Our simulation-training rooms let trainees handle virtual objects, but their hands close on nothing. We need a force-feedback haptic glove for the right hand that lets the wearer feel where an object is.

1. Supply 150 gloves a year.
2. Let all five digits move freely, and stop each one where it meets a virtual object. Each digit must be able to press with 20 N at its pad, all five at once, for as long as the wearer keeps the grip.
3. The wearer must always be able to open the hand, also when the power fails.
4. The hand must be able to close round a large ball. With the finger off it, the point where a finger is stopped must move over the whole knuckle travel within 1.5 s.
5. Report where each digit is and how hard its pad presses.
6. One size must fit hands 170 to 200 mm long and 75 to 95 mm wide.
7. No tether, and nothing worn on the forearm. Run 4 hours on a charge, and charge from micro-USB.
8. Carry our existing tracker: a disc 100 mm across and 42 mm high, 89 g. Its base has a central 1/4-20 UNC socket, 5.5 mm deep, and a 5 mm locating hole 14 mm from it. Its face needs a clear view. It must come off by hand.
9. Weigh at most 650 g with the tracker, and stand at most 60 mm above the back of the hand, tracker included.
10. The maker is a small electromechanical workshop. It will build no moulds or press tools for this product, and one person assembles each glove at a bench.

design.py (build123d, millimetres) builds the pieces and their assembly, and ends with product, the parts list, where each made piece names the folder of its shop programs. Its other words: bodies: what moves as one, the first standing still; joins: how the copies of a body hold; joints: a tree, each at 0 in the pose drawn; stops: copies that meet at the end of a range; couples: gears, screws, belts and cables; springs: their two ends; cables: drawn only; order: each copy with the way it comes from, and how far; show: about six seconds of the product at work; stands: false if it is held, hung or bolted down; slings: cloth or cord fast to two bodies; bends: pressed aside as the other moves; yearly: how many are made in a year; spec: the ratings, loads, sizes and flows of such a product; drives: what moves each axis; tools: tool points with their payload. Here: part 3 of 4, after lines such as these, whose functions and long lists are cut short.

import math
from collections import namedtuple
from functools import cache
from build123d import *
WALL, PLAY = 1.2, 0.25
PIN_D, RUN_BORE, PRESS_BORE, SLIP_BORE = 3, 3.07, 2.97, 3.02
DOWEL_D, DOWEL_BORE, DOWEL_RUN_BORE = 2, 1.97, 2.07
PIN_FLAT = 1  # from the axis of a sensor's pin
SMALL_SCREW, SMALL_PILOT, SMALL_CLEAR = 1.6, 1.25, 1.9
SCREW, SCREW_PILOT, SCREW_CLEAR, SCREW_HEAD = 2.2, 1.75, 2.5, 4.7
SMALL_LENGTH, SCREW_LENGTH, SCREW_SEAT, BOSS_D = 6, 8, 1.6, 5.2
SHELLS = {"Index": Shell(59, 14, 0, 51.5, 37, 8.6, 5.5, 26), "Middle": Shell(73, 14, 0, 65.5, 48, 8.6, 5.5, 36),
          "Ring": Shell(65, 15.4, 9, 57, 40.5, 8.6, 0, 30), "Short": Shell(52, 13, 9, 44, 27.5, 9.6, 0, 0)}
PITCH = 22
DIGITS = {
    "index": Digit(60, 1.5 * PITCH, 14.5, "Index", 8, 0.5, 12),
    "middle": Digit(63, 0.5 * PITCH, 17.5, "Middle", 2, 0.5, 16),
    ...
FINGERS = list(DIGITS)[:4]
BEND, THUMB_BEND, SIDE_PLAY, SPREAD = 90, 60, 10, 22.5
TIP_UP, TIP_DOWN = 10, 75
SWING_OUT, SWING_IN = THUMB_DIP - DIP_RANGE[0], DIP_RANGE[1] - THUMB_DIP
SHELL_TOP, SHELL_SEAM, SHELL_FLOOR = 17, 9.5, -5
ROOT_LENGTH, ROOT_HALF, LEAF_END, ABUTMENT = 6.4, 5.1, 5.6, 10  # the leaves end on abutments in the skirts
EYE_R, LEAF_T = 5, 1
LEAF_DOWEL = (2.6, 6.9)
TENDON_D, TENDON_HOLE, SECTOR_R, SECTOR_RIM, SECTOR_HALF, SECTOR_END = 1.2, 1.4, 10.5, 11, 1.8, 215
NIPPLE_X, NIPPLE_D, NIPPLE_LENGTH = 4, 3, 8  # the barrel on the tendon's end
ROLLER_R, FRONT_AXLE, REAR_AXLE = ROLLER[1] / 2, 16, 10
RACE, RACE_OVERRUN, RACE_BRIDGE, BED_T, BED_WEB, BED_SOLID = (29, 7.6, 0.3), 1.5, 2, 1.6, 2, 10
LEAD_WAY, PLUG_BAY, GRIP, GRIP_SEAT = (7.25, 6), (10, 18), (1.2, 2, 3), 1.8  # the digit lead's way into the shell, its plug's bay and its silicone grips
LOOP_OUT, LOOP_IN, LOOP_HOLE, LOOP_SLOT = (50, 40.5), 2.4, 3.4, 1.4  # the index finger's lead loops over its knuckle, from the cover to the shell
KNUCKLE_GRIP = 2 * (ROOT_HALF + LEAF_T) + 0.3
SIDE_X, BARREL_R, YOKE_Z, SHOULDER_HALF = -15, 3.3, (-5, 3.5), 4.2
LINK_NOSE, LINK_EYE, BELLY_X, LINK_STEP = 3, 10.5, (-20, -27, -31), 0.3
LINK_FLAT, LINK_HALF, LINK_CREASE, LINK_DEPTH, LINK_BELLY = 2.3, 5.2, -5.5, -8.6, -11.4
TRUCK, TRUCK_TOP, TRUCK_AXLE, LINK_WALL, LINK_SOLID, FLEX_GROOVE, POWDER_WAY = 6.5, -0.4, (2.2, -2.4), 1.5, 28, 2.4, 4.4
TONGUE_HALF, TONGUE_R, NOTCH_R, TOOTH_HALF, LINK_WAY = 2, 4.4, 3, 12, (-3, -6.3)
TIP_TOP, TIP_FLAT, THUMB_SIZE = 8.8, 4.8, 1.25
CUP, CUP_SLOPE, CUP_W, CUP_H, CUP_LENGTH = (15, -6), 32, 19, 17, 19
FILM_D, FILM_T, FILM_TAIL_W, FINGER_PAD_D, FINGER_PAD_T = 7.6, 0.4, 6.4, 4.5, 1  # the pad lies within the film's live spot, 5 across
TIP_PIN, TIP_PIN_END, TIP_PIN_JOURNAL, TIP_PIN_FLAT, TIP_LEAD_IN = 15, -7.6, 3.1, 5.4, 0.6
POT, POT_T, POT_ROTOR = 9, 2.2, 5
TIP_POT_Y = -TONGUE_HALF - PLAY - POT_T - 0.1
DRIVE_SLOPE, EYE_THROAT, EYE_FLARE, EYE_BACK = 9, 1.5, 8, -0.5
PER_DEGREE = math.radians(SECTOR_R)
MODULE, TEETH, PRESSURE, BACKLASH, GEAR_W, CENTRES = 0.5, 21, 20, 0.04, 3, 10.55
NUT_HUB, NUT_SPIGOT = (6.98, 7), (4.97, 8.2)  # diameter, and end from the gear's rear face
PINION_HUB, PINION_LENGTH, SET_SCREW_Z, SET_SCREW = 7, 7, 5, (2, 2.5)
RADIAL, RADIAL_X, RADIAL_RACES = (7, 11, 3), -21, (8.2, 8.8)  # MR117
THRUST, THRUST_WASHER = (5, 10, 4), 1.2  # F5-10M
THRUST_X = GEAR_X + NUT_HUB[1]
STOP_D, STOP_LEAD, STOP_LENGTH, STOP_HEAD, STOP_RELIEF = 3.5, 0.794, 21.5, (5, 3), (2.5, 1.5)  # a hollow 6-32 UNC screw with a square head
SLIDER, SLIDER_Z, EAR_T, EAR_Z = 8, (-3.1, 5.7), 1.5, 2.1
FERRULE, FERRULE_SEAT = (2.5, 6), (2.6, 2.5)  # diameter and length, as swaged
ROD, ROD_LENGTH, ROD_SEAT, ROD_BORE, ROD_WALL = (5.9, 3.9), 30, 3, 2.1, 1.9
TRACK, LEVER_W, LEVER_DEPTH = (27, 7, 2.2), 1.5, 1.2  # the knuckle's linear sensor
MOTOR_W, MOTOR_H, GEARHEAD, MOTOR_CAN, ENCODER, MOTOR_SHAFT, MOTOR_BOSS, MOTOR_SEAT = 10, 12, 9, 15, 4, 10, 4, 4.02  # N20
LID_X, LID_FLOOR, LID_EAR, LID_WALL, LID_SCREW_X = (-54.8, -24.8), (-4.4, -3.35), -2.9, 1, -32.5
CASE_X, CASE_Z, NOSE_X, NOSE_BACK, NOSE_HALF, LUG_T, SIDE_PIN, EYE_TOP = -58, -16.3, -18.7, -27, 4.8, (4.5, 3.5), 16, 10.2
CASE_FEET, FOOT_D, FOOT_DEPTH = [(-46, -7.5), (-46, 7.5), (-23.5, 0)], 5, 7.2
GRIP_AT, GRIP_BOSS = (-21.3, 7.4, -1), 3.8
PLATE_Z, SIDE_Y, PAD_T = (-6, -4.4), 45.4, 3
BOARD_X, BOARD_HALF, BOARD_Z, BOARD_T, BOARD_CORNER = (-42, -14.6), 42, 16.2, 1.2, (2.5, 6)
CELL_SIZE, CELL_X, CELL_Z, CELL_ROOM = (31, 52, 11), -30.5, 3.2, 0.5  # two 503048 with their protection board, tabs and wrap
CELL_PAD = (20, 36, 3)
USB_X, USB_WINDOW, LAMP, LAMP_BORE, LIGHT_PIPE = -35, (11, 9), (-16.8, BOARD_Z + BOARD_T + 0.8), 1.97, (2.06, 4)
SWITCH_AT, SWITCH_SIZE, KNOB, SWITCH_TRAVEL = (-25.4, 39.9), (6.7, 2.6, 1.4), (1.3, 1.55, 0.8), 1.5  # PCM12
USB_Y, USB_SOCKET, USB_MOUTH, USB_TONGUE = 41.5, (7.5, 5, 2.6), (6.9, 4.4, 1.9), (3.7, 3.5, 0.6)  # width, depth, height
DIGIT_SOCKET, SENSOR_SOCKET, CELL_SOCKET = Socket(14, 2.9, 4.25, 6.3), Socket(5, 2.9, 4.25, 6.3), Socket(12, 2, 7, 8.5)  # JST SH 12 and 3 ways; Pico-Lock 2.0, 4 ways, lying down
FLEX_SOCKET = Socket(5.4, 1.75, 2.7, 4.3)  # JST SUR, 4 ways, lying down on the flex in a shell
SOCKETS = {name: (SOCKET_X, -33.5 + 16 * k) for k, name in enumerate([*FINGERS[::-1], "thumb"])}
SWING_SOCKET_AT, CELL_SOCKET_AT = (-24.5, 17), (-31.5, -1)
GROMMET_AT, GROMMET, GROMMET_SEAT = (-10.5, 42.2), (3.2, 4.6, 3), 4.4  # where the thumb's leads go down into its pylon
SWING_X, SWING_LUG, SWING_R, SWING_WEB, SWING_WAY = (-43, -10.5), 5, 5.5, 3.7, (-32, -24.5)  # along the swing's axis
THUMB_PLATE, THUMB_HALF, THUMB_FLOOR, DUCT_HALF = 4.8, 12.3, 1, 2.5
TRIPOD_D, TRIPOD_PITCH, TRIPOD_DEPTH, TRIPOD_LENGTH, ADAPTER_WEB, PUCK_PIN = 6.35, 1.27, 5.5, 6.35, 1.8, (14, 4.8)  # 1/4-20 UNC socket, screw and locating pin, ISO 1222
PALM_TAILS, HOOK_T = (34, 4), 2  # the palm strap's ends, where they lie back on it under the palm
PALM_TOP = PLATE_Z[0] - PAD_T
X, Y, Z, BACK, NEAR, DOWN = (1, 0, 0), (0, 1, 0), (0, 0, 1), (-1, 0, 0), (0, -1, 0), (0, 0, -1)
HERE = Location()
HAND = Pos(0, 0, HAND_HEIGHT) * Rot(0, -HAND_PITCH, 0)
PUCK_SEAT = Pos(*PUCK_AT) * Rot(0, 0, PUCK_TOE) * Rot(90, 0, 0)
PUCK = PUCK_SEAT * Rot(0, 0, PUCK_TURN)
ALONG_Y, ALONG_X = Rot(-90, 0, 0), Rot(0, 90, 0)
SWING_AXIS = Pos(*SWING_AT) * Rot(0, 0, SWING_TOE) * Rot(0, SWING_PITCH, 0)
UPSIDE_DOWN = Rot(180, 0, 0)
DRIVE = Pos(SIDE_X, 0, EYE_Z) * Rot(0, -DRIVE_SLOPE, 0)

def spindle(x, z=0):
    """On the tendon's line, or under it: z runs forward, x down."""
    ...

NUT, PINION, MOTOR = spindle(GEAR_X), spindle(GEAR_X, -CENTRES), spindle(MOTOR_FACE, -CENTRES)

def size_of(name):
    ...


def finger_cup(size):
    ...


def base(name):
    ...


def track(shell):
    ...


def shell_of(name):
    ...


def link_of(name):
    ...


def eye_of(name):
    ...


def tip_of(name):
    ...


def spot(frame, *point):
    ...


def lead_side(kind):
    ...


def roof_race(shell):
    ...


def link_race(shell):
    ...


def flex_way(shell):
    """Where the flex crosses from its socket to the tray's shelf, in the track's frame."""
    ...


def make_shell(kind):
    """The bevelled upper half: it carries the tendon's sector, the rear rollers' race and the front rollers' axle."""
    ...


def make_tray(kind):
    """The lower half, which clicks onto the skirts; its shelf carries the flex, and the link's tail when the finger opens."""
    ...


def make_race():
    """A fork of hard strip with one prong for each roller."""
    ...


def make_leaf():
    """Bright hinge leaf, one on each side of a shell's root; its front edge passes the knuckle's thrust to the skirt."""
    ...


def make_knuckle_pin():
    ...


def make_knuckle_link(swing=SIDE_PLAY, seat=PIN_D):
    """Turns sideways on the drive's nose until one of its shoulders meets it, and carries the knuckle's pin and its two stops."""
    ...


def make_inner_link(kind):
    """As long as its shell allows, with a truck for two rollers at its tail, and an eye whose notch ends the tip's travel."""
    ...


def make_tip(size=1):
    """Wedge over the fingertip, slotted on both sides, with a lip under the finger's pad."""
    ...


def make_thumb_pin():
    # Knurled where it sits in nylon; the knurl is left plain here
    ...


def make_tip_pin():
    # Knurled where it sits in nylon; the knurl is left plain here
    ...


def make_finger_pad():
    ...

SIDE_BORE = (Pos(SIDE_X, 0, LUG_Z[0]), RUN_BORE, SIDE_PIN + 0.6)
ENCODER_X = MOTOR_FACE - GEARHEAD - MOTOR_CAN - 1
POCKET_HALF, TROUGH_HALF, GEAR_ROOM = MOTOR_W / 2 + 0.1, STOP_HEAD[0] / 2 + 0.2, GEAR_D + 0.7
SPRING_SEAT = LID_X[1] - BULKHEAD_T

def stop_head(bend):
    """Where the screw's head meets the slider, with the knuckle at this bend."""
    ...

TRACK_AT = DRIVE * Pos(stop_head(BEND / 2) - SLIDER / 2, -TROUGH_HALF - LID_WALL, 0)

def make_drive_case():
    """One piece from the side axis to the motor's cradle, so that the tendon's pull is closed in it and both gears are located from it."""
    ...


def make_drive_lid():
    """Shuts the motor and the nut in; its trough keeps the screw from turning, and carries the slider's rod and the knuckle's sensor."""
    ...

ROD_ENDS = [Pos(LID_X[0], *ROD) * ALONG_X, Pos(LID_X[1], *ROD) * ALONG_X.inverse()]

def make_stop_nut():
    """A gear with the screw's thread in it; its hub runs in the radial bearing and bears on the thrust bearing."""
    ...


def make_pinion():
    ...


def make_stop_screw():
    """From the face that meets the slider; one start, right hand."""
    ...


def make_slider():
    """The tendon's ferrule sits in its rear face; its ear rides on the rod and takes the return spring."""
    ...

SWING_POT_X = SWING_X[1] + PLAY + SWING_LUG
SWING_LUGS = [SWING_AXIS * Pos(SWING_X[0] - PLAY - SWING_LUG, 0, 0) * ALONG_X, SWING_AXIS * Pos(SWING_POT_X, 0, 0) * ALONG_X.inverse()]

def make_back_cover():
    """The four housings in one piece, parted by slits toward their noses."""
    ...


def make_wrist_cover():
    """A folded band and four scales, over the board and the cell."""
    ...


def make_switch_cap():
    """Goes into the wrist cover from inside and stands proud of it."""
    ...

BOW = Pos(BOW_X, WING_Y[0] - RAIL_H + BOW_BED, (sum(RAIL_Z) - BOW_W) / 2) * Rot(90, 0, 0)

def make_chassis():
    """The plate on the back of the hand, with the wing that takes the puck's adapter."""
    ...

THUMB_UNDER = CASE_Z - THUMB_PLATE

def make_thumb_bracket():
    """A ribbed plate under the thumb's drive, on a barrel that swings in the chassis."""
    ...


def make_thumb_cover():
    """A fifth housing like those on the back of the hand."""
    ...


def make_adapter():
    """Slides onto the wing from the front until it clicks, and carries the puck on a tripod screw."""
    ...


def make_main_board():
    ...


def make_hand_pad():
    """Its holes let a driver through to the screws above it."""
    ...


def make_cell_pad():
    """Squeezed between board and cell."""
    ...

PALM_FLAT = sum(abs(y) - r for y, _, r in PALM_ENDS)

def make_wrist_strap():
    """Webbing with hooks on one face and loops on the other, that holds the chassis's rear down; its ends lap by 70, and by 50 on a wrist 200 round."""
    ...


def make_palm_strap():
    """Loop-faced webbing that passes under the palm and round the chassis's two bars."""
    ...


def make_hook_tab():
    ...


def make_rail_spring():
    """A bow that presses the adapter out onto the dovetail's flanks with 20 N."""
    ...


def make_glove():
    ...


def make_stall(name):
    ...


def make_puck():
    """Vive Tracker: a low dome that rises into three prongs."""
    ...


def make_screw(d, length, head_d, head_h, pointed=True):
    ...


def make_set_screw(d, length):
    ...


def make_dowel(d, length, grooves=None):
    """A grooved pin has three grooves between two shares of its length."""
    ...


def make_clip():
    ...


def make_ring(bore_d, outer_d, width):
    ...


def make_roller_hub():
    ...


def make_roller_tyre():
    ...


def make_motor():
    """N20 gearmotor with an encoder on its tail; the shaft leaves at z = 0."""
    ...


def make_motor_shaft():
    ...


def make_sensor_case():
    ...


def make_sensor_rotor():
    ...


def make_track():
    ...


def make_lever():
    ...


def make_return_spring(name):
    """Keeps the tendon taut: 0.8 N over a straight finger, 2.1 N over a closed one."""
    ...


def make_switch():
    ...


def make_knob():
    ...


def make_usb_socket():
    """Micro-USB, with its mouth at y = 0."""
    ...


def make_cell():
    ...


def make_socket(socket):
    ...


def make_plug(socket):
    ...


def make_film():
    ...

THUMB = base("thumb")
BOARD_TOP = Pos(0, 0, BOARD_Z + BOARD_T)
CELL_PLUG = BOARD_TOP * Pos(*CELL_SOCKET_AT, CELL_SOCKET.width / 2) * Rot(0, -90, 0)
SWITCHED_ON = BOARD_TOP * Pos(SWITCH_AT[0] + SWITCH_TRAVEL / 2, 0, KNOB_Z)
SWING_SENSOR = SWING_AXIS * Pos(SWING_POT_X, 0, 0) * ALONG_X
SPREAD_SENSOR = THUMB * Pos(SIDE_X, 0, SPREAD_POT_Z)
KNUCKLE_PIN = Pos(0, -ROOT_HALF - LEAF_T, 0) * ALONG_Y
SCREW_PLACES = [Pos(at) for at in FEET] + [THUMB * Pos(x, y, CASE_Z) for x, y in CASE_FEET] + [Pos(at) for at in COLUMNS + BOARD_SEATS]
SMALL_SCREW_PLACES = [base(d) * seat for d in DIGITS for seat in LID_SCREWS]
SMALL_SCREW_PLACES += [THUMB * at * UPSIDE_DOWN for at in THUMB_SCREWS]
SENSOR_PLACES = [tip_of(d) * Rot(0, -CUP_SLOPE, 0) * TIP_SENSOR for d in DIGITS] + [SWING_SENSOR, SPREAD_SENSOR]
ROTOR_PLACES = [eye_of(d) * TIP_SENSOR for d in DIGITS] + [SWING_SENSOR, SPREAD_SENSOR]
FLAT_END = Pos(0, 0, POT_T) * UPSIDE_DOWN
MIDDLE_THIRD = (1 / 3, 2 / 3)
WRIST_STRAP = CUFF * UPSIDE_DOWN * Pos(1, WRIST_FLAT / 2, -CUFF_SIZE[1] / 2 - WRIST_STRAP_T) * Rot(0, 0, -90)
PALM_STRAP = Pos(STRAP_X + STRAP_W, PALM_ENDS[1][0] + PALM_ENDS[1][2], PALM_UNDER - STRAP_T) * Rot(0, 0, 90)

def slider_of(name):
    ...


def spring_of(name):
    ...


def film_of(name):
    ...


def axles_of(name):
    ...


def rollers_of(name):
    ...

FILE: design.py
def races_of(name):
    shell = SHELLS[DIGITS[name].shell]
    return shell_of(name) * track(shell) * roof_race(shell), link_of(name) * link_race(shell)


def grips_of(name):
    """On the drive's nose, and in the shell."""
    near = lead_side(DIGITS[name].shell)
    return base(name) * Pos(GRIP_AT[0], near * GRIP_AT[1], GRIP_AT[2]), shell_of(name) * Pos(PLUG_BAY[0] - GRIP[2] - 0.5, near * LEAD_WAY[0], LEAD_WAY[1]) * ALONG_X


def flex_socket_of(name):
    near = lead_side(DIGITS[name].shell)
    return shell_of(name) * Plane((PLUG_BAY[1] - 0.5, near * (LEAD_WAY[0] - GRIP[1] / 2 + FLEX_SOCKET.width / 2), LEAD_WAY[1]), x_dir=(0, near, 0), z_dir=BACK).location


if __name__ == "__main__":
    assembly = Compound(children=[
        HAND * make_chassis(),  # Chassis-1
        HAND * make_back_cover(),  # Back cover-1
        HAND * make_wrist_cover(),  # Wrist cover-1
        HAND * make_adapter(),  # Puck adapter-1
        HAND * BOW * make_rail_spring(),  # Rail spring-1
        HAND * PUCK * make_puck(),  # Tracking puck-1
        HAND * PUCK_SEAT * Pos(0, 0, -ADAPTER_WEB) * UPSIDE_DOWN * make_screw(TRIPOD_D, TRIPOD_LENGTH, 11.1, 3.4, False),  # Puck screw-1
        HAND * Pos(0, 0, BOARD_Z) * make_main_board(),  # Main board-1
        *[HAND * BOARD_TOP * Pos(*SOCKETS[d]) * make_socket(DIGIT_SOCKET) for d in DIGITS],  # Digit socket
        *[HAND * BOARD_TOP * Pos(*SOCKETS[d]) * make_plug(DIGIT_SOCKET) for d in DIGITS],  # Digit plug
        HAND * BOARD_TOP * Pos(*SWING_SOCKET_AT) * make_socket(SENSOR_SOCKET),  # Sensor socket-1
        HAND * BOARD_TOP * Pos(*SWING_SOCKET_AT) * make_plug(SENSOR_SOCKET),  # Sensor plug-1
        HAND * CELL_PLUG * make_socket(CELL_SOCKET),  # Cell socket-1
        HAND * CELL_PLUG * make_plug(CELL_SOCKET),  # Cell plug-1
        HAND * BOARD_TOP * Pos(USB_X, USB_Y, 0) * make_usb_socket(),  # USB socket-1
        HAND * BOARD_TOP * Pos(*SWITCH_AT) * make_switch(),  # Power switch-1
        HAND * SWITCHED_ON * Pos(0, SWITCH_AT[1], 0) * make_knob(),  # Switch knob-1
        HAND * SWITCHED_ON * make_switch_cap(),  # Switch cap-1
        HAND * Pos(CELL_X, 0, CELL_Z) * make_cell(),  # Cell-1
        HAND * Pos(CELL_X, 0, BOARD_Z - CELL_PAD[2]) * make_cell_pad(),  # Cell pad-1
        HAND * Pos(LAMP[0], BOARD_HALF, LAMP[1]) * ALONG_Y * make_dowel(*LIGHT_PIPE),  # Light pipe-1
        HAND * Pos(*GROMMET_AT, PLATE_Z[1] - GROMMET[2]) * make_ring(*GROMMET),  # Thumb lead grip-1
        HAND * Pos(0, 0, PALM_TOP) * make_hand_pad(),  # Hand pad-1
        HAND * make_glove(),  # Glove-1
        HAND * make_stall("index"),  # Index stall-1
        HAND * make_stall("middle"),  # Middle stall-1
        HAND * make_stall("ring"),  # Ring stall-1
        HAND * make_stall("little"),  # Little stall-1
        HAND * make_stall("thumb"),  # Thumb stall-1
        HAND * WRIST_STRAP * make_wrist_strap(),  # Wrist strap-1
        HAND * PALM_STRAP * make_palm_strap(),  # Palm strap-1
        HAND * PALM_STRAP * Pos(PALM_FLAT - PALM_TAILS[0], 0, -HOOK_T) * make_hook_tab(),  # Hook tab-1
        HAND * THUMB * make_thumb_bracket(),  # Thumb bracket-1
        HAND * THUMB * make_thumb_cover(),  # Thumb cover-1
        *[HAND * base(d) * make_drive_case() for d in DIGITS],  # Drive case
        *[HAND * base(d) * DRIVE * make_drive_lid() for d in DIGITS],  # Drive lid
        *[HAND * base(d) * MOTOR * make_motor() for d in DIGITS],  # Gearmotor
        *[HAND * base(d) * MOTOR * make_motor_shaft() for d in DIGITS],  # Gearmotor shaft
        *[HAND * base(d) * PINION * make_pinion() for d in DIGITS],  # Pinion
        *[HAND * base(d) * PINION * Pos(PIN_FLAT + SET_SCREW[1], 0, SET_SCREW_Z) * ALONG_X * make_set_screw(*SET_SCREW) for d in DIGITS],  # Set screw
        *[HAND * base(d) * NUT * make_stop_nut() for d in DIGITS],  # Stop nut
        *[HAND * base(d) * spindle(RADIAL_X) * make_ring(RADIAL[0], RADIAL_RACES[0], RADIAL[2]) for d in DIGITS],  # Bearing inner ring
        *[HAND * base(d) * spindle(RADIAL_X) * make_ring(RADIAL_RACES[1], *RADIAL[1:]) for d in DIGITS],  # Bearing outer ring
        *[HAND * base(d) * spindle(THRUST_X) * make_ring(THRUST[0], THRUST[1] - 0.2, THRUST_WASHER) for d in DIGITS],  # Thrust washer
        *[HAND * base(d) * spindle(THRUST_X + THRUST_WASHER) * make_ring(THRUST[0] + 0.2, THRUST[1], THRUST[2] - THRUST_WASHER) for d in DIGITS],  # Thrust bearing
        *[HAND * base(d) * spindle(stop_head(DIGITS[d].bend)) * make_stop_screw() for d in DIGITS],  # Stop screw
        *[HAND * slider_of(d) * make_slider() for d in DIGITS],  # Slider
        *[HAND * slider_of(d) * Pos(FERRULE_SEAT[1] - SLIDER - FERRULE[1], 0, 0) * ALONG_X * make_ring(TENDON_D, *FERRULE) for d in DIGITS],  # Ferrule
        *[HAND * base(d) * DRIVE * ROD_ENDS[0] * make_dowel(DOWEL_D, ROD_LENGTH) for d in DIGITS],  # Rod
        HAND * spring_of("index") * make_return_spring("index"),  # Index return spring-1
        HAND * spring_of("middle") * make_return_spring("middle"),  # Middle return spring-1
        HAND * spring_of("ring") * make_return_spring("ring"),  # Ring return spring-1
        HAND * spring_of("little") * make_return_spring("little"),  # Little return spring-1
        HAND * spring_of("thumb") * make_return_spring("thumb"),  # Thumb return spring-1
        *[HAND * base(d) * TRACK_AT * make_track() for d in DIGITS],  # Knuckle sensor
        *[HAND * slider_of(d) * Pos(-SLIDER / 2, -TROUGH_HALF - LID_WALL, 0) * make_lever() for d in DIGITS],  # Sensor lever
        *[HAND * at * make_thumb_pin() for at in (SWING_SENSOR * FLAT_END, SPREAD_SENSOR)],  # Thumb pin
        *[HAND * at * make_sensor_case() for at in SENSOR_PLACES],  # Angle sensor
        *[HAND * at * make_sensor_rotor() for at in ROTOR_PLACES],  # Sensor rotor
        *[HAND * base(d) * make_knuckle_link() for d in FINGERS],  # Knuckle link
        HAND * THUMB * make_knuckle_link(SPREAD, PRESS_BORE),  # Thumb link-1
        *[HAND * at * make_dowel(PIN_D, SIDE_PIN, MIDDLE_THIRD) for at in [*(base(d) * SIDE_BORE[0] for d in FINGERS), SWING_LUGS[0]]],  # Side pin
        HAND * shell_of("index") * make_shell("Index"),  # Index shell-1
        HAND * shell_of("middle") * make_shell("Middle"),  # Middle shell-1
        HAND * shell_of("ring") * make_shell("Ring"),  # Ring shell-1
        *[HAND * shell_of(d) * make_shell("Short") for d in ("little", "thumb")],  # Short shell
        HAND * shell_of("index") * make_tray("Index"),  # Index tray-1
        HAND * shell_of("middle") * make_tray("Middle"),  # Middle tray-1
        HAND * shell_of("ring") * make_tray("Ring"),  # Ring tray-1
        *[HAND * shell_of(d) * make_tray("Short") for d in ("little", "thumb")],  # Short tray
        *[HAND * shell_of(d) * Pos(0, y, 0) * Rot(90, 0, 0) * make_leaf() for d in DIGITS for y in (-ROOT_HALF, ROOT_HALF + LEAF_T)],  # Leaf
        *[HAND * shell_of(d) * Pos(LEAF_DOWEL[0], -6, LEAF_DOWEL[1]) * ALONG_Y * make_dowel(DOWEL_D, 12, MIDDLE_THIRD) for d in DIGITS],  # Leaf pin
        *[HAND * shell_of(d) * Pos(NIPPLE_X, -NIPPLE_LENGTH / 2, SECTOR_R) * ALONG_Y * make_dowel(NIPPLE_D, NIPPLE_LENGTH) for d in DIGITS],  # Tendon nipple
        *[HAND * shell_of(d) * KNUCKLE_PIN * make_knuckle_pin() for d in DIGITS],  # Knuckle pin
        *[HAND * shell_of(d) * KNUCKLE_PIN * Pos(0, 0, KNUCKLE_GRIP + 0.05) * make_clip() for d in DIGITS],  # Clip
        HAND * link_of("index") * make_inner_link("Index"),  # Index inner link-1
        HAND * link_of("middle") * make_inner_link("Middle"),  # Middle inner link-1
        HAND * link_of("ring") * make_inner_link("Ring"),  # Ring inner link-1
        *[HAND * link_of(d) * make_inner_link("Short") for d in ("little", "thumb")],  # Inner link
        *[HAND * at * make_race() for d in DIGITS for at in races_of(d)],  # Race
        *[HAND * axles_of(d)[0] * Pos(0, -FRONT_AXLE / 2, 0) * ALONG_Y * make_dowel(DOWEL_D, FRONT_AXLE) for d in DIGITS],  # Front axle
        *[HAND * axles_of(d)[1] * Pos(0, -REAR_AXLE / 2, 0) * ALONG_Y * make_dowel(DOWEL_D, REAR_AXLE) for d in DIGITS],  # Rear axle
        *[HAND * at * make_roller_hub() for d in DIGITS for at in rollers_of(d)],  # Roller inner ring
        *[HAND * at * make_roller_tyre() for d in DIGITS for at in rollers_of(d)],  # Roller outer ring
        *[HAND * at * make_ring(*GRIP) for d in DIGITS for at in grips_of(d)],  # Lead grip
        *[HAND * flex_socket_of(d) * make_socket(FLEX_SOCKET) for d in DIGITS],  # Flex socket
        *[HAND * flex_socket_of(d) * make_plug(FLEX_SOCKET) for d in DIGITS],  # Flex plug
        *[HAND * eye_of(d) * Pos(0, TIP_PIN_END, 0) * ALONG_Y * make_tip_pin() for d in DIGITS],  # Tip pin
        *[HAND * tip_of(d) * make_tip() for d in FINGERS],  # Tip housing
        HAND * tip_of("thumb") * make_tip(THUMB_SIZE),  # Thumb tip housing-1
        *[HAND * film_of(d) * make_film() for d in DIGITS],  # Pressure film
        *[HAND * film_of(d) * Pos(0, 0, FILM_T) * make_finger_pad() for d in DIGITS],  # Finger pad
        *[HAND * at * make_screw(SMALL_SCREW, SMALL_LENGTH, 3, 1.3) for at in SMALL_SCREW_PLACES],  # Small screw
        *[HAND * at * Pos(0, 0, -SCREW_SEAT) * UPSIDE_DOWN * make_screw(SCREW, SCREW_LENGTH, 4.2, 1.8) for at in SCREW_PLACES],  # Screw
    ])


# ---- Product
def at(frame, *point):
    return [round(v, 3) for v in spot(HAND * frame, *point)]


def way(frame, *direction):
    return [round(v, 6) for v in spot(HAND * frame, *direction) - spot(HAND * frame, 0, 0, 0)]


def put(copies, frame, direction, travel=25):
    return {"put": copies if isinstance(copies, list) else [copies], "from": way(frame, *direction), "travel": travel}


def copies(piece, k, each=1):
    """The copies of a piece that belong to digit k, which counts from 1."""
    return [f"{piece}-{each * (k - 1) + n}" for n in range(1, each + 1)]


def cable(d, finish, *points):
    """Each point: its body, a frame, and its place and direction in that frame."""
    return {"d": d, "finish": finish, "through": [[body, at(frame, *point), way(frame, *heading)] for body, frame, point, heading in points]}


def hinge(name, on, moves, frame, axis, **more):
    return {"name": name, "type": "hinge", "on": on, "moves": moves, "at": at(frame, 0, 0, 0), "axis": way(frame, *axis), **more}


def slide(name, on, moves, frame, **more):
    return {**hinge(name, on, moves, frame, X, **more), "type": "slide"}


LINKS = {kind: "Inner link" if kind == "Short" else f"{kind} inner link" for kind in SHELLS}
# The motors drive the stops, and the wearer the knuckles: a stop ends its digit's closing or pushes it back, and never holds it shut.
# The 30:1 gearmotor runs free at 1,000 rpm: 13 mm/s at the stop, 72 degrees a second at the knuckle. Its bridge holds it to 1 A, 34 N mm.
# Screw, gears and bearings are packed with PTFE grease (friction 0.1): the screw then passes 42 % and locks itself, which is the "brake".
# The "payload" is the 20 N with which a digit presses against its stop, held without current. At the longest reach the tendon
# (7 x 19 stainless rope, 1,100 N, swaged at both ends) then carries 250 N, which goes by ferrule, slider, screw and nut into the thrust bearing
RATED_TORQUE, PEAK_TORQUE, FREE_RPM, YIELD = 10, 34, 1000, 0.42 * 0.95
THRUST_PER_TORQUE = 2 * math.pi / STOP_LEAD * YIELD
FINGER_FORCE = 20
bodies = {"hand": ["Chassis-1"], "switch": ["Switch cap-1", "Switch knob-1"],
          "thumb base": ["Thumb bracket-1", "Thumb cover-1", "Side pin-5", "Thumb pin-1", "Sensor rotor-6", "Angle sensor-7", *copies("Screw", 5, 3), *copies("Small screw", 6, 2)]}
joints = [hinge("thumb swing", "hand", "thumb base", SWING_AXIS, X, range=[-SWING_IN, SWING_OUT], holds_by="hand"),
          slide("power", "hand", "switch", SWITCHED_ON * Pos(0, SWITCH_AT[1], 0), range=[-SWITCH_TRAVEL, 0], holds_by=["Power switch-1", "Switch knob-1"])]
stops = [{"joint": "thumb swing", "at": end, "between": ["Thumb bracket-1", "Chassis-1"]} for end in (-SWING_IN, SWING_OUT)]
stops += [{"joint": "power", "at": end, "between": ["Switch knob-1", "Power switch-1"]} for end in (-SWITCH_TRAVEL, 0)]
joins, couples, springs, slings, bends, drives, tools, loads, groups, cables = ([] for _ in range(10))

# AWG 28 for the motors, AWG 20 for the cell; the sensors' leads are finely stranded AWG 32, the digit's in a polyurethane jacket; the flex is 0.1 x 1.8
MOTOR_WIRE, CELL_WIRE, FILM_WIRES, SENSOR_LEAD, DIGIT_LEAD, DRIVE_LEAD, FILM_TAIL, FLEX, LEAD_BEND = 0.8, 1.4, 0.8, 0.9, GRIP[0], 1.2, 0.3, 0.1, 4
LOOP_R, FLEX_FOLD = 4.5, 0.4
# A digit's leads: place along its plug, place beside its drive, height on the encoder's board, and for the thumb their place in the bundle
Lead = namedtuple("Lead", "pin beside height place")
PLUS, MINUS = Lead(-5.5, -7.6, -3.5, (0.45, 0.35)), Lead(-4.5, -8.5, -1.5, (-0.45, 0.35))
ENCODER_LEAD, TIP_LEAD, SWING_LEAD = Lead(2.5, -9.5, 1, (-0.65, -0.7)), Lead(-2, -7.6, -5, (0.65, -0.7)), Lead(0, 0, 0, (0, 1.1))
ENCODER_BOARD = spindle(ENCODER_X + 0.5, -CENTRES) * UPSIDE_DOWN


def from_plug(place, socket, pin, toward):
    """Up out of a plug and round toward a point."""
    top = spot(BOARD_TOP, place[0], place[1] + pin, socket.mated)
    heading = Vector(toward.X - top.X, toward.Y - top.Y).normalized()
    return [("hand", Pos(top), (0, 0, 0), Z), ("hand", Pos(top + heading * LEAD_BEND), (0, 0, LEAD_BEND), tuple(heading))]


# The thumb's leads run under cover all the way: past the board, through their grip into the pylon, across the swing's axis in the barrel, and along the duct
SWING_MIDDLE, DUCT_Z = sum(SWING_WAY) / 2, THUMB_UNDER + THUMB_FLOOR + 1.4
BARREL_X = SWING_MIDDLE - DIGITS["thumb"].x
THUMB_ROUTE = [("hand", HERE, (GROMMET_AT[0] - 1.5, BOARD_HALF - 1, BOARD_Z + 5), DOWN), ("hand", HERE, (*GROMMET_AT, PLATE_Z[1]), DOWN), ("hand", HERE, (*GROMMET_AT, PLATE_Z[1] - GROMMET[2]), DOWN),
               ("hand", HERE, (GROMMET_AT[0] - 5, GROMMET_AT[1] + 0.5, PLATE_Z[0] - 7), (-1, 0.1, -0.3)), ("hand", SWING_AXIS, (SWING_MIDDLE, 0, SWING_R + 1), DOWN), ("hand", SWING_AXIS, (SWING_MIDDLE, 0, LEAD_BEND), DOWN),
               ("thumb base", THUMB, (BARREL_X, 0, DUCT_Z - LEAD_BEND - 1), Z), ("thumb base", THUMB, (BARREL_X - LEAD_BEND - 1, 0, DUCT_Z), BACK), ("thumb base", THUMB, (CASE_X + 1, 0, DUCT_Z), BACK)]


def bundled(lead):
    """One lead's place in the bundle, at each point of the thumb's route."""
    points, top = [], Plane(THUMB).z_dir
    for body, frame, point, heading in reversed(THUMB_ROUTE):
        ahead = (spot(frame, *heading) - frame.position).normalized()
        top = (top - ahead * top.dot(ahead) if abs(top.dot(ahead)) < 0.99 else -behind).normalized()
        points.insert(0, (body, Plane(spot(frame, *point), x_dir=ahead, z_dir=top).location, (0, *lead.place), X))
        behind = -ahead
    return points


def feed(name, lead):
    """A lead's way from its plug to the tail of the digit's drive."""
    b = base(name)
    if name == "thumb":
        return [*from_plug(SOCKETS[name], DIGIT_SOCKET, lead.pin, Vector(GROMMET_AT)), *bundled(lead)]
    way_out = from_plug(SOCKETS[name], DIGIT_SOCKET, lead.pin, spot(b * ENCODER_BOARD, 0, -lead.beside, 0))
    return way_out if lead is TIP_LEAD else [*way_out, ("hand", b * ENCODER_BOARD, (lead.height - LEAD_BEND - 2, -lead.beside, 0), X)]


def over_knuckle(name, home):
    """From the drive's tail to the plug in the shell. Between its two grips the lead hangs in a loop, which gives what the knuckle draws."""
    digit, b, s, (nose, root) = DIGITS[name], base(name), shell_of(name), grips_of(name)
    shell, y, (x, _, z) = f"{name} shell", lead_side(digit.shell) * LEAD_WAY[0], GRIP_AT
    low = z - 1 - math.radians(BEND - digit.bend) * LEAD_WAY[1] / 2
    beside = [(home, b, (-56, TIP_LEAD.beside, 7), X), (home, b, (x - LOOP_R, TIP_LEAD.beside, z + GRIP[2] + LOOP_R + 0.5), X)]
    wrap = [(f"{name} knuckle link", b * Rot(0, -30, 0), (0, y, LEAD_WAY[1]), X), (shell, s * Rot(0, -20, 0), (0, y, LEAD_WAY[1]), X), (shell, s, (0, y, LEAD_WAY[1]), X)]
    if name == "thumb":
        beside = [(home, b, (CASE_X - 4.5, -5, DUCT_Z), (-0.3, -1, 0.3)), (home, b, (CASE_X - 5, -8.6, CASE_Z + 3), Z), (home, b, (CASE_X - 5, -8.6, 0), Z), *beside]
    if name == "index":
        beside = [(home, b, (-52, -2, 11), (1, 0.3, 0.1)), (home, b, (x - 8, 7, 11.5), (1, 0.2, -0.2))]
        wrap = [(home, HERE, (*LOOP_OUT, 26), (0.3, 0, 1)), (home, HERE, (LOOP_OUT[0] + 10, LOOP_OUT[1], 35), X), (shell, s, (LOOP_IN, y, SHELL_TOP - 3), DOWN), (shell, s, (LOOP_IN, y, LEAD_WAY[1] + LEAD_BEND), DOWN)]
    loop = [(home, b, (x, y, low), DOWN), (home, b, (x + LOOP_R, y, low - LOOP_R), X), (f"{name} knuckle link", b, (x + 2 * LOOP_R, y, low), Z)]
    return [*beside, (home, nose, (0, 0, GRIP[2]), DOWN), (home, nose, (0, 0, 0), DOWN), *loop, *wrap, (shell, root, (0, 0, 0), Z), (shell, flex_socket_of(name), (0, 0, FLEX_SOCKET.mated), DOWN)]


def flex(name):
    """From its socket along the tray's shelf, round a bend that rolls in the link's groove, back to where it is bonded behind that, and on to the tip's sensor."""
    digit, shell, frame = DIGITS[name], SHELLS[DIGITS[name].shell], link_of(name)
    outer, inner, near = f"{name} shell", f"{name} inner link", lead_side(digit.shell)
    crossing, floor, roof = shell_of(name) * track(shell) * flex_way(shell), FLEX / 2 - shell.depth - PLAY, -LINK_WALL - FLEX / 2
    fold, r = TRUCK - shell.tail + 2 * FLEX_FOLD, (roof - 2 * FLEX_FOLD - floor) / 2
    bend = fold + 1 + (shell.stroke - digit.out) / 2
    return [(outer, flex_socket_of(name), (0, 0, 0), DOWN), (outer, crossing, (0, near * 6.3, 0.5), DOWN), (outer, crossing, (0, near * LINK_HALF, -FLEX), (0, -near, 0)),
            (outer, crossing, (0, near * FLEX_GROOVE / 2, FLEX / 2), (0, -near, 0)), (outer, crossing, (FLEX_GROOVE / 2, 0, FLEX / 2), X),
            (inner, frame, (bend, 0, floor), X), (inner, frame, (bend + r, 0, floor + r), Z), (inner, frame, (bend, 0, floor + 2 * r), BACK),
            (inner, frame, (fold, 0, roof - 2 * FLEX_FOLD), BACK), (inner, frame, (fold - FLEX_FOLD, 0, roof - FLEX_FOLD), Z), (inner, frame, (fold, 0, roof), X), (inner, frame, (LINK_NOSE - 9, 0, roof), X),
            (inner, frame, (LINK_NOSE - 3, *LINK_WAY), X), (inner, frame, (LINK_NOSE, *LINK_WAY), X), (inner, frame, (LINK_NOSE + 2, LINK_WAY[0], LINK_WAY[1] - 1.5 - shell.drop / 2), X),
            (f"{name} tip", tip_of(name) * Rot(0, -CUP_SLOPE, 0), (-POT / 2, TIP_POT_Y + POT_T / 2, -2), X)]

for k, (name, digit) in enumerate(DIGITS.items(), 1):
    thumb = name == "thumb"
    home, b, s, t, size = "thumb base" if thumb else "hand", base(name), shell_of(name), tip_of(name), size_of(name)
    line, cup, link_frame, stroke = b * DRIVE, t * finger_cup(size), link_of(name), SHELLS[digit.shell].stroke
    case, lid, motor, axle, pinion, grub, nut, inner, outer, washer, thrust, screw, slider, rod, track_case, lever, nipple, pin, clip, tip_pin, film, pad = (f"{piece}-{k}" for piece in (
        "Drive case", "Drive lid", "Gearmotor", "Gearmotor shaft", "Pinion", "Set screw", "Stop nut", "Bearing inner ring", "Bearing outer ring", "Thrust washer", "Thrust bearing",
        "Stop screw", "Slider", "Rod", "Knuckle sensor", "Sensor lever", "Tendon nipple", "Knuckle pin", "Clip", "Tip pin", "Pressure film", "Finger pad"))
    shell, tray = (f"{digit.shell} {half}-{1 + thumb}" for half in ("shell", "tray"))
    link = f"{LINKS[digit.shell]}-{1 + thumb}"
    yoke, side_pin, tip = ("Thumb link-1", "Thumb pin-2", "Thumb tip housing-1") if thumb else (f"Knuckle link-{k}", f"Side pin-{k}", f"Tip housing-{k}")
    ferrule, leaf_pin, front_pin, rear_pin, socket, plug = (f"{piece}-{k}" for piece in ("Ferrule", "Leaf pin", "Front axle", "Rear axle", "Flex socket", "Flex plug"))
    leaves, screws, races, grips = (copies(piece, k, 2) for piece in ("Leaf", "Small screw", "Race", "Lead grip"))
    rollers = list(zip(copies("Roller inner ring", k, 4), copies("Roller outer ring", k, 4)))
    hubs, mouth, near = [hub for hub, _ in rollers], (front_pin, races[1], *rollers[0], *rollers[1]), (0, lead_side(digit.shell), 0)
    tip_sensor, stall, spring = [f"Angle sensor-{k}", f"Sensor rotor-{k}"], f"{name.capitalize()} stall-1", f"{name.capitalize()} return spring-1"

    bodies[home] += [case, lid, motor, outer, thrust, rod, spring, track_case, *screws, grips[0]]
    bodies[f"{name} knuckle link"] = [yoke, side_pin, *(["Sensor rotor-7"] if thumb else [])]
    bodies[f"{name} shell"] = [shell, tray, *leaves, leaf_pin, nipple, pin, clip, races[0], front_pin, *hubs[:2], grips[1], socket, plug]
    bodies[f"{name} inner link"] = [link, tip_pin, tip_sensor[1], races[1], rear_pin, *hubs[2:]]
    bodies[f"{name} tip"] = [tip, tip_sensor[0], film, pad]
    bodies[f"{name} slider"] = [slider, ferrule, lever]
    bodies[f"{name} stop"] = [screw]
    bodies[f"{name} nut"] = [nut, inner, washer]
    bodies[f"{name} pinion"] = [pinion, axle, grub]  # the set screw bears on the motor's flat and is set with thread locker

    side, play = ("thumb spread", SPREAD) if thumb else (f"{name} side", SIDE_PLAY)
    neighbours = {} if thumb else {f"{other} side": math.copysign(SIDE_PLAY, DIGITS[other].y - digit.y) for other in FINGERS if other != name}
    clear_of_palm = {"thumb swing": SWING_OUT, side: SPREAD} if thumb else {}  # nearer the palm, the thumb comes to rest on it
    travel, curl = [-digit.out, stroke - digit.out], [-TIP_UP - digit.tip, TIP_DOWN - digit.tip]
    reach = [round((end - digit.bend) * PER_DEGREE, 3) for end in (0, BEND)]
    joints += [
        hinge(side, home, f"{name} knuckle link", b * Pos(SIDE_X, 0, 0), Z, range=[-play, play], holds_by="hand", after=neighbours),
        hinge(f"{name} knuckle", f"{name} knuckle link", f"{name} shell", b, Y, range=[-digit.bend, (THUMB_BEND if thumb else BEND) - digit.bend], holds_by="hand", after={f"{name} stop": reach[1], **clear_of_palm}),
        slide(f"{name} slide", f"{name} shell", f"{name} inner link", axles_of(name)[1], range=travel, holds_by="hand"),
        hinge(f"{name} tip", f"{name} inner link", f"{name} tip", t, Y, range=curl, holds_by="hand", after={f"{name} slide": travel[1]}),
        slide(f"{name} slider", home, f"{name} slider", slider_of(name)),
        slide(f"{name} stop", home, f"{name} stop", slider_of(name), range=reach, after={f"{name} knuckle": -digit.bend}),
        hinge(f"{name} nut", home, f"{name} nut", b * NUT, Z),
        hinge(f"{name} pinion", home, f"{name} pinion", b * PINION, Z),
    ]
    stops += [{"joint": side, "at": end, "between": [yoke, case]} for end in (-play, play)]
    stops += [{"joint": f"{name} knuckle", "at": end - digit.bend, "between": [shell, yoke]} for end in ((0,) if thumb else (0, BEND))]
    stops += [{"joint": f"{name} slide", "at": end, "between": [link, shell]} for end in travel]
    stops += [{"joint": f"{name} tip", "at": end, "between": [tip, link]} for end in curl]
    stops += [{"joint": f"{name} stop", "at": end, "between": [screw, other]} for end, other in zip(reach, (slider, nut))]
    couples += [
        {"follows": f"{name} slider", "drive": f"{name} knuckle", "ratio": PER_DEGREE, "cable": True},
        {"follows": f"{name} nut", "drive": f"{name} stop", "ratio": -360 / STOP_LEAD, "between": [nut, screw]},
        {"follows": f"{name} pinion", "drive": f"{name} nut", "ratio": -1, "between": [pinion, nut]},
    ]
    for n, ((_, tyre), frame) in enumerate(zip(rollers, rollers_of(name))):
        roller, rear = f"{name} roller {n + 1}", n // 2
        on_race = 0 < spot(races_of(name)[1 - rear].inverse() * frame, 0, 0, 0).X < RACE[0]
        bodies[roller] = [tyre]
        joints += [hinge(roller, f"{name} inner link" if rear else f"{name} shell", roller, frame, Z)]
        couples += [{"follows": roller, "drive": f"{name} slide", "friction": True, "between": [tyre, (races[::-1] if on_race else (link, shell))[rear]]}]
    springs += [{"copy": spring, "from": [f"{name} slider", at(spring_of(name), 0, 0, 0)], "to": [home, at(line, SPRING_SEAT, *ROD)]}]
    slings += [[stall, "hand", f"{name} tip"]]
    # The hinge pins in nylon are grooved or knurled. The rotary sensors are bedded in soft silicone, so that the bores carry the joints.
    joins += [[rod, lid, "press"], [side_pin, yoke, "press"], [tip_pin, link, "press"], [leaf_pin, shell, "press"], [tray, shell, "snap"],
              [front_pin, shell, "press"], [rear_pin, link, "press"], *([hub, (front_pin, rear_pin)[n // 2], "press"] for n, hub in enumerate(hubs)),
              [races[0], shell, "glue"], [races[1], link, "glue"], [grips[0], case, "press"], [grips[1], shell, "press"], [socket, shell, "glue"], [plug, socket, "press"],
              [track_case, lid, "glue"], [tip_sensor[0], tip, "glue"], [film, tip, "glue"], [pad, film, "glue"]]
    # The glove is bought in one piece with its stalls, and each stall's end is bonded to the roof of its cup
    joins += [[stall, "Glove-1", "sew"], [stall, tip, "glue"]]
    bends += [[stall, other] for other in (link, tip_pin, *tip_sensor, shell, tray, *mouth, *(["Thumb bracket-1"] if thumb else []))]
    bends += [[f"{other.capitalize()} stall-1", piece] for n, other in enumerate(FINGERS, 1) if abs(n - k) == 1 and not thumb for piece in (tip, tip_sensor[0], link, shell, tray, front_pin)]
    drives += [{"joint": f"{name} stop", "by": [motor, axle], "rated": round(RATED_TORQUE * THRUST_PER_TORQUE), "peak": round(PEAK_TORQUE * THRUST_PER_TORQUE), "speed": round(FREE_RPM / 60 * STOP_LEAD), "brake": True}]
    tools += [{"on": pad, "at": at(film_of(name), 0, 0, FILM_T + FINGER_PAD_T), "payload_kg": FINGER_FORCE / 10}]
    loads += [{"on": tip, "newtons": FINGER_FORCE, "way": way(film_of(name), *DOWN), "at": at(film_of(name), 0, 0, 0)}]

    wrap = [(f"{name} shell", s * Rot(0, -angle, 0), (SECTOR_R, 0, 0), DOWN) for angle in (105, 90)]
    cables += [cable(TENDON_D, "stainless steel", (f"{name} slider", slider_of(name), (FERRULE_SEAT[1] - SLIDER - FERRULE[1], 0, 0), X), (f"{name} slider", slider_of(name), (0, 0, 0), X), (home, line, (0, 0, 0), X),
                     (f"{name} knuckle link", b * Rot(0, -90 - DRIVE_SLOPE, 0), (SECTOR_R, 0, 0), DOWN), *wrap, (f"{name} shell", s, (NIPPLE_X - NIPPLE_D / 2, 0, SECTOR_R), X))]

    for lead, d, colour in ((PLUS, MOTOR_WIRE, "red"), (MINUS, MOTOR_WIRE, "black"), (ENCODER_LEAD, DRIVE_LEAD, "grey")):
        end = ((MOTOR_H / 2, 2 * lead.place[0], 0), BACK) if thumb else ((lead.height, MOTOR_W / 2, 0), NEAR)
        cables += [cable(d, f"{colour} rubber", *feed(name, lead), (home, b * ENCODER_BOARD, *end))]
    film_end = (f"{name} tip", t, (size * 20, 0, 4.5), BACK)
    cables += [
        cable(SENSOR_LEAD, "black rubber", (home, line, (ENCODER_X, -4.4, 4 - CENTRES), BACK), (home, line, (LID_X[0] - 2.5, -4.6, -3.2), Z), (home, b * TRACK_AT, (-TRACK[0] / 2, -TRACK[2] / 2, 0), X)),
        cable(DIGIT_LEAD, "grey rubber", *feed(name, TIP_LEAD), *over_knuckle(name, home)),
        cable(FLEX, "#8a6d2b plastic", *flex(name)),
        cable(FILM_TAIL, "#8a6d2b plastic", (f"{name} tip", film_of(name), (FILM_D / 2, 0, FILM_T / 2), X), (f"{name} tip", t, (size * 26, 0, size * -3.5), Z), film_end),
        cable(FILM_WIRES, "grey rubber", film_end, (f"{name} tip", t, (9, -3.3, 2.5), BACK), (f"{name} tip", t, (3.8, -3.3, 2.5), BACK)),
    ]

    groups += [
        {"group": f"{name} spindle", "steps": [{"put": [nut]}, put([inner, outer], line, X, 12), put([washer, thrust], line, X, 10)]},
        {"group": f"{name} drive", "steps": [
            {"put": [case]}, put(f"@{name} spindle", line, BACK, 40), put(pinion, line, DOWN), put([motor, axle], line, BACK, 35), put(grub, line, DOWN, 15), put(screw, line, BACK, 30), put(grips[0], b, Z, 8)]},
        {"group": f"{name} slider", "steps": [{"put": [slider]}, put(ferrule, line, BACK, 8)]},
        {"group": f"{name} link", "steps": [{"put": [link]}, put(races[1], link_frame, DOWN, 8), *(put(list(roller), link_frame, Z, 10) for roller in rollers[2:]), put(rear_pin, link_frame, Y, 15)]},
        {"group": f"{name} tip", "steps": [{"put": [tip]}, put(film, cup, BACK, 35), put(pad, cup, BACK, 35), put(tip_sensor, cup, BACK)]},
        # The tendon goes in with its nipple, and its free end runs back over the sector, through eye, screw, slider and ferrule. With the digit straight
        # it is drawn taut and marked at the trough's end; the ferrule is swaged there, clear of the drive, before the lid goes on.
        {"group": f"{name} digit", "steps": [
            {"put": [shell]}, put(races[0], link_frame, DOWN), put(leaf_pin, s, Y), put(leaves[0], s, NEAR), put(leaves[1], s, Y),
            {"put": [nipple], "path": [way(s, ROOT_LENGTH + NIPPLE_D / 2 + 0.2 - NIPPLE_X, 0, 0), way(s, 0, 0, -30)]}, {"put": [grips[1]], "path": [way(s, GRIP[2] + 1, 0, 0), way(s, 0, 10 * near[1], 0)]},
            put(yoke, b, (-1, 0, -0.2)), put(pin, s, NEAR), put(clip, s, BACK, 10),
            put(f"@{name} link", link_frame, DOWN, 30), *(put(list(roller), link_frame, DOWN, 15) for roller in rollers[:2]), put(front_pin, s, Y),
            put(socket, s, near, 8), {"put": [plug], "path": [way(s, -3, 0, 0), way(s, 0, 10 * near[1], 0)]}, put(tray, s, DOWN, 30),
            put(f"@{name} tip", cup, X, 30), put(tip_pin, t, Y, 25), put(f"@{name} drive", b, BACK), put(side_pin, b, DOWN),
            {"put": [lid], "path": [way(line, -30, 0, 0), way(line, 0, 0, 10)]}, put(screws, line, Z, 12), put(f"@{name} slider", line, Z, 12), put(spring, line, Z, 12), put(rod, line, BACK, 35),
            put([track_case, lever], line, Z, 12)]},
    ]

cables += [
    *(cable(d, f"{colour} rubber", ("hand", CELL_PLUG, (0, pin, CELL_SOCKET.mated), Z), ("hand", HERE, (CELL_X - CELL_SIZE[0] / 2 + 1, CELL_SOCKET_AT[1] + pin, CELL_Z + CELL_SIZE[2] - 0.2), DOWN))
      for d, colour, pin in ((CELL_WIRE, "red", 3), (CELL_WIRE, "black", 1), (MOTOR_WIRE, "yellow", -1))),
    cable(SENSOR_LEAD, "black rubber", *from_plug(SWING_SOCKET_AT, SENSOR_SOCKET, 0, Vector(GROMMET_AT)), *bundled(SWING_LEAD)[:4],
          *(("hand", SWING_AXIS, (SWING_POT_X + POT_T / 2, 0, z), DOWN) for z in (POT, POT / 2))),
    cable(SENSOR_LEAD, "black rubber", ("thumb base", THUMB * ENCODER_BOARD, (0, -MOTOR_W / 2, 0), NEAR), ("thumb base", THUMB, (-62, 9.4, -6), (0.6, 0.1, 1)), ("thumb base", THUMB, (CASE_FEET[0][0], 9.8, 3), X),
          ("thumb base", THUMB, (-21, 9.5, -6), (1, 0, -1)), ("thumb base", SPREAD_SENSOR, (-1, POT / 2, POT_T / 2), NEAR)),
]
joins += [["Side pin-5", "Thumb bracket-1", "press"], ["Thumb pin-1", "Thumb bracket-1", "press"], ["Angle sensor-6", "Chassis-1", "glue"], ["Angle sensor-7", "Thumb bracket-1", "glue"],
          ["Puck adapter-1", "Chassis-1", "snap"], ["Rail spring-1", "Chassis-1", "glue"], ["Light pipe-1", "Wrist cover-1", "press"], ["Thumb lead grip-1", "Chassis-1", "press"], ["Cell pad-1", "Cell-1", "glue"],
          ["Wrist strap-1", "Chassis-1", "sew"], ["Palm strap-1", "Chassis-1", "sew"], ["Hook tab-1", "Palm strap-1", "sew"], ["Hand pad-1", "Chassis-1", "glue"]]
joins += [["Glove-1", "Wrist strap-1", "sew"]]  # at the cuff only: with the palm strap undone it folds aside and bares the screws
SOCKET_COPIES, PLUG_COPIES = ([*copies(f"Digit {half}", 1, len(DIGITS)), f"Sensor {half}-1", f"Cell {half}-1"] for half in ("socket", "plug"))
# The plugs hold by their contacts and ribs, and pull out by hand
joins += [*([part, "Main board-1", "solder"] for part in (*SOCKET_COPIES, "USB socket-1", "Power switch-1")), *([plug, socket, "press"] for plug, socket in zip(PLUG_COPIES, SOCKET_COPIES))]
STALL_COPIES = [f"{name.capitalize()} stall-1" for name in DIGITS]
order = [
    *groups,
    {"group": "thumb", "steps": [
        {"put": ["Thumb bracket-1"]}, put(["Angle sensor-7", "Sensor rotor-7"], THUMB, Z), put("@thumb digit", THUMB, Z, 60),
        put(copies("Screw", 5, 3), THUMB, DOWN), put("Thumb cover-1", THUMB, Z, 40), put("Small screw-11", THUMB, BACK), put("Small screw-12", THUMB, Y)]},
    {"group": "board", "steps": [{"put": ["Main board-1"]}, put(SOCKET_COPIES, HERE, Z, 8), put("USB socket-1", HERE, Z, 8), put(["Power switch-1", "Switch knob-1"], HERE, Z, 8)]},
    {"group": "wrist cover", "steps": [{"put": ["Wrist cover-1"]}, put("Light pipe-1", HERE, Y, 10), {"put": ["Switch cap-1"], "path": [way(HERE, 0, -5.5, 0), way(HERE, 0, 0, -30)]}]},
    {"group": "puck", "steps": [{"put": ["Puck adapter-1"]}, put("Tracking puck-1", PUCK_SEAT, Z), put("Puck screw-1", PUCK_SEAT, DOWN)]},
    {"put": ["Chassis-1"]}, {"put": ["Wrist strap-1"], "in_place": "wound"}, put("Rail spring-1", HERE, NEAR, 10),
    *(step for k, name in reversed(list(enumerate(FINGERS, 1))) for step in (put(f"@{name} digit", HERE, Z, 110), put(copies("Screw", k, 3), HERE, DOWN))),
    put("@thumb", SWING_AXIS, DOWN, 40), put("Side pin-5", SWING_AXIS, BACK), put("Thumb pin-1", SWING_AXIS, X), put(["Angle sensor-6", "Sensor rotor-6"], SWING_AXIS, X, 6), put("Thumb lead grip-1", HERE, Z, 40),
    put("Cell-1", HERE, Z), put("Cell pad-1", HERE, Z), put("@board", HERE, Z), put(PLUG_COPIES[:-1], HERE, Z, 8), put("Cell plug-1", HERE, BACK, 10),
    put("Back cover-1", HERE, Z, 50), put(copies("Screw", 6, 3), HERE, DOWN, 35), put("@wrist cover", HERE, Z, 50), put(["Screw-19", "Screw-20"], HERE, DOWN, 35),
    put("Hand pad-1", HERE, DOWN, 45), {"put": ["Glove-1", *STALL_COPIES], "in_place": "threaded"}, {"put": ["Palm strap-1"], "in_place": "threaded"}, put("Hook tab-1", HERE, X),
    put("@puck", HERE, X, 70),
]


def made(name, material="PA12", finish="black plastic", **more):
    return {name: {"folder": name.lower().replace(" ", "_"), "material": material, "finish": finish, **more}}


def bought(names, what, **more):
    return {name: {"bought": what, **more} for name in ([names] if isinstance(names, str) else names)}


def thread(male, d, pitch, start, end):
    return [{"male": male, "d": d, "pitch": pitch, "from": [0, 0, start], "to": [0, 0, end]}]


def grip(poses, held=None, swing=0, spread=0, splay=0):
    move = {"thumb swing": swing, "thumb spread": spread, **{f"{name} side": splay * DIGITS[name].y / PITCH for name in FINGERS}}
    for (name, digit), (bend, out, tip), stop in zip(DIGITS.items(), poses, held or [pose[0] for pose in poses]):
        move |= {f"{name} knuckle": bend - digit.bend, f"{name} slide": out - digit.out, f"{name} tip": tip - digit.tip, f"{name} stop": round((stop - digit.bend) * PER_DEGREE, 3)}
    return move


OPEN = [(12, 1, 4), (8, 3, 8), (25, 1, 4), (39, 2, -2), (1, 9, 4)]
BALL = [(41, 29, 28), (38, 31, 31), (50, 28, 28), (54, 21, 24), (18, 24, 14)]
SPRUNG = [(30, 18, 17), (27, 20, 20), (39, 17, 17), (45, 10, 11), (11, 18, 9)]
PAINT, STAINLESS = "#1c1c1f paint", "stainless steel"
KNIT_GLOVE = "stretch-knit glove, right hand, size L"
GEARMOTOR = "N20 DC motor 6 V, 1.6 A stall, with 30:1 gearhead and magnetic encoder"
SENSOR = "hollow-shaft rotary position sensor 10 kOhm, 9 x 9 x 2.2"
LINEAR_SENSOR = "linear position sensor 10 kOhm, travel 20, 27 x 7 x 2.2"
RADIAL_BEARING, THRUST_BEARING = "ball bearing MR117, 7 x 11 x 3", "thrust ball bearing F5-10M, 5 x 10 x 4"
ROLLER_BEARING = "ball bearing MR62ZZ, 2 x 6 x 2.5"
SLIDE_SWITCH = "slide switch PCM12, 12 V 0.3 A"
product = {
    "name": "Force-feedback glove",
    "yearly": 150,
    "pieces": {
        **made("Chassis", finish=PAINT), **made("Back cover", finish=PAINT), **made("Wrist cover", finish=PAINT), **made("Puck adapter", finish=PAINT), **made("Switch cap"),
        **made("Thumb bracket"), **made("Thumb cover", finish=PAINT), **made("Drive case"), **made("Drive lid"), **made("Knuckle link", "aluminium 7075-T6", "aluminium"), **made("Thumb link"),
        **{name: piece for kind in SHELLS for half in ("shell", "tray") for name, piece in made(f"{kind} {half}", finish=PAINT).items()},
        **{name: piece for link in LINKS.values() for name, piece in made(link).items()}, **made("Tip housing", finish=PAINT), **made("Thumb tip housing", finish=PAINT),
        **made("Stop screw", "stainless steel 303", STAINLESS, threads=thread(True, STOP_D, STOP_LEAD, STOP_HEAD[1] + STOP_RELIEF[1], STOP_HEAD[1] + STOP_LENGTH)),
        **made("Stop nut", "phosphor bronze", "bronze", threads=thread(False, STOP_D, STOP_LEAD, 0, NUT_SPIGOT[1])),
        **made("Pinion", "aluminium 7075-T6", "aluminium"), **made("Slider", "aluminium 7075-T6", "aluminium"),
        **{name: piece for pin in ("Thumb pin", "Tip pin", "Knuckle pin") for name, piece in made(pin, "stainless steel 303", STAINLESS).items()},
        **made("Leaf", "stainless steel 304", STAINLESS), **made("Race", "stainless spring steel 301", STAINLESS),
        **made("Rail spring", "stainless spring steel 301", STAINLESS, flexible=True), **made("Main board", "FR4", "green plastic"),
        **made("Finger pad", "rubber EPDM", "black rubber"), **made("Hand pad", "foam", "black foam"), **made("Cell pad", "foam", "black foam"),
        **made("Wrist strap", "fabric", "black fabric"), **made("Palm strap", "fabric", "black fabric"), **made("Hook tab", "fabric", "black fabric"),
        **bought("Tracking puck", "Vive Tracker, 1/4-20 socket", finish="#202023 plastic", material="ABS", grams=89, threads=thread(False, TRIPOD_D, TRIPOD_PITCH, 0, TRIPOD_DEPTH)),
        **bought("Puck screw", "button head screw 1/4-20 UNC x 1/4", finish=STAINLESS, material="stainless steel 304", grams=2.9, threads=thread(True, TRIPOD_D, TRIPOD_PITCH, 0, -TRIPOD_LENGTH)),
        **bought("Cell", "lithium-polymer pack of two cells 503048, 7.4 V 750 mAh 15 C, with protection, balancer, PTC fuse and thermistor, 52 x 31 x 11", finish="aluminium", grams=33),
        **{name: piece for use, series, grams in (("Digit", "JST SH, 12 ways", 0.2), ("Sensor", "JST SH, 3 ways", 0.06), ("Flex", "JST SUR, 4 ways", 0.02), ("Cell", "Molex Pico-Lock 2.0, 4 ways, 5.5 A", 0.2))
           for half in ("socket", "plug") for name, piece in bought(f"{use} {half}", f"{half} {series}", finish="white plastic", material="PA6", grams=grams).items()},
        **bought("USB socket", "micro-USB socket, type B, surface-mounted", finish="steel", grams=0.3),
        **bought("Power switch", SLIDE_SWITCH, finish="steel", grams=0.06), **bought("Switch knob", SLIDE_SWITCH, finish="black plastic", grams=0.01),
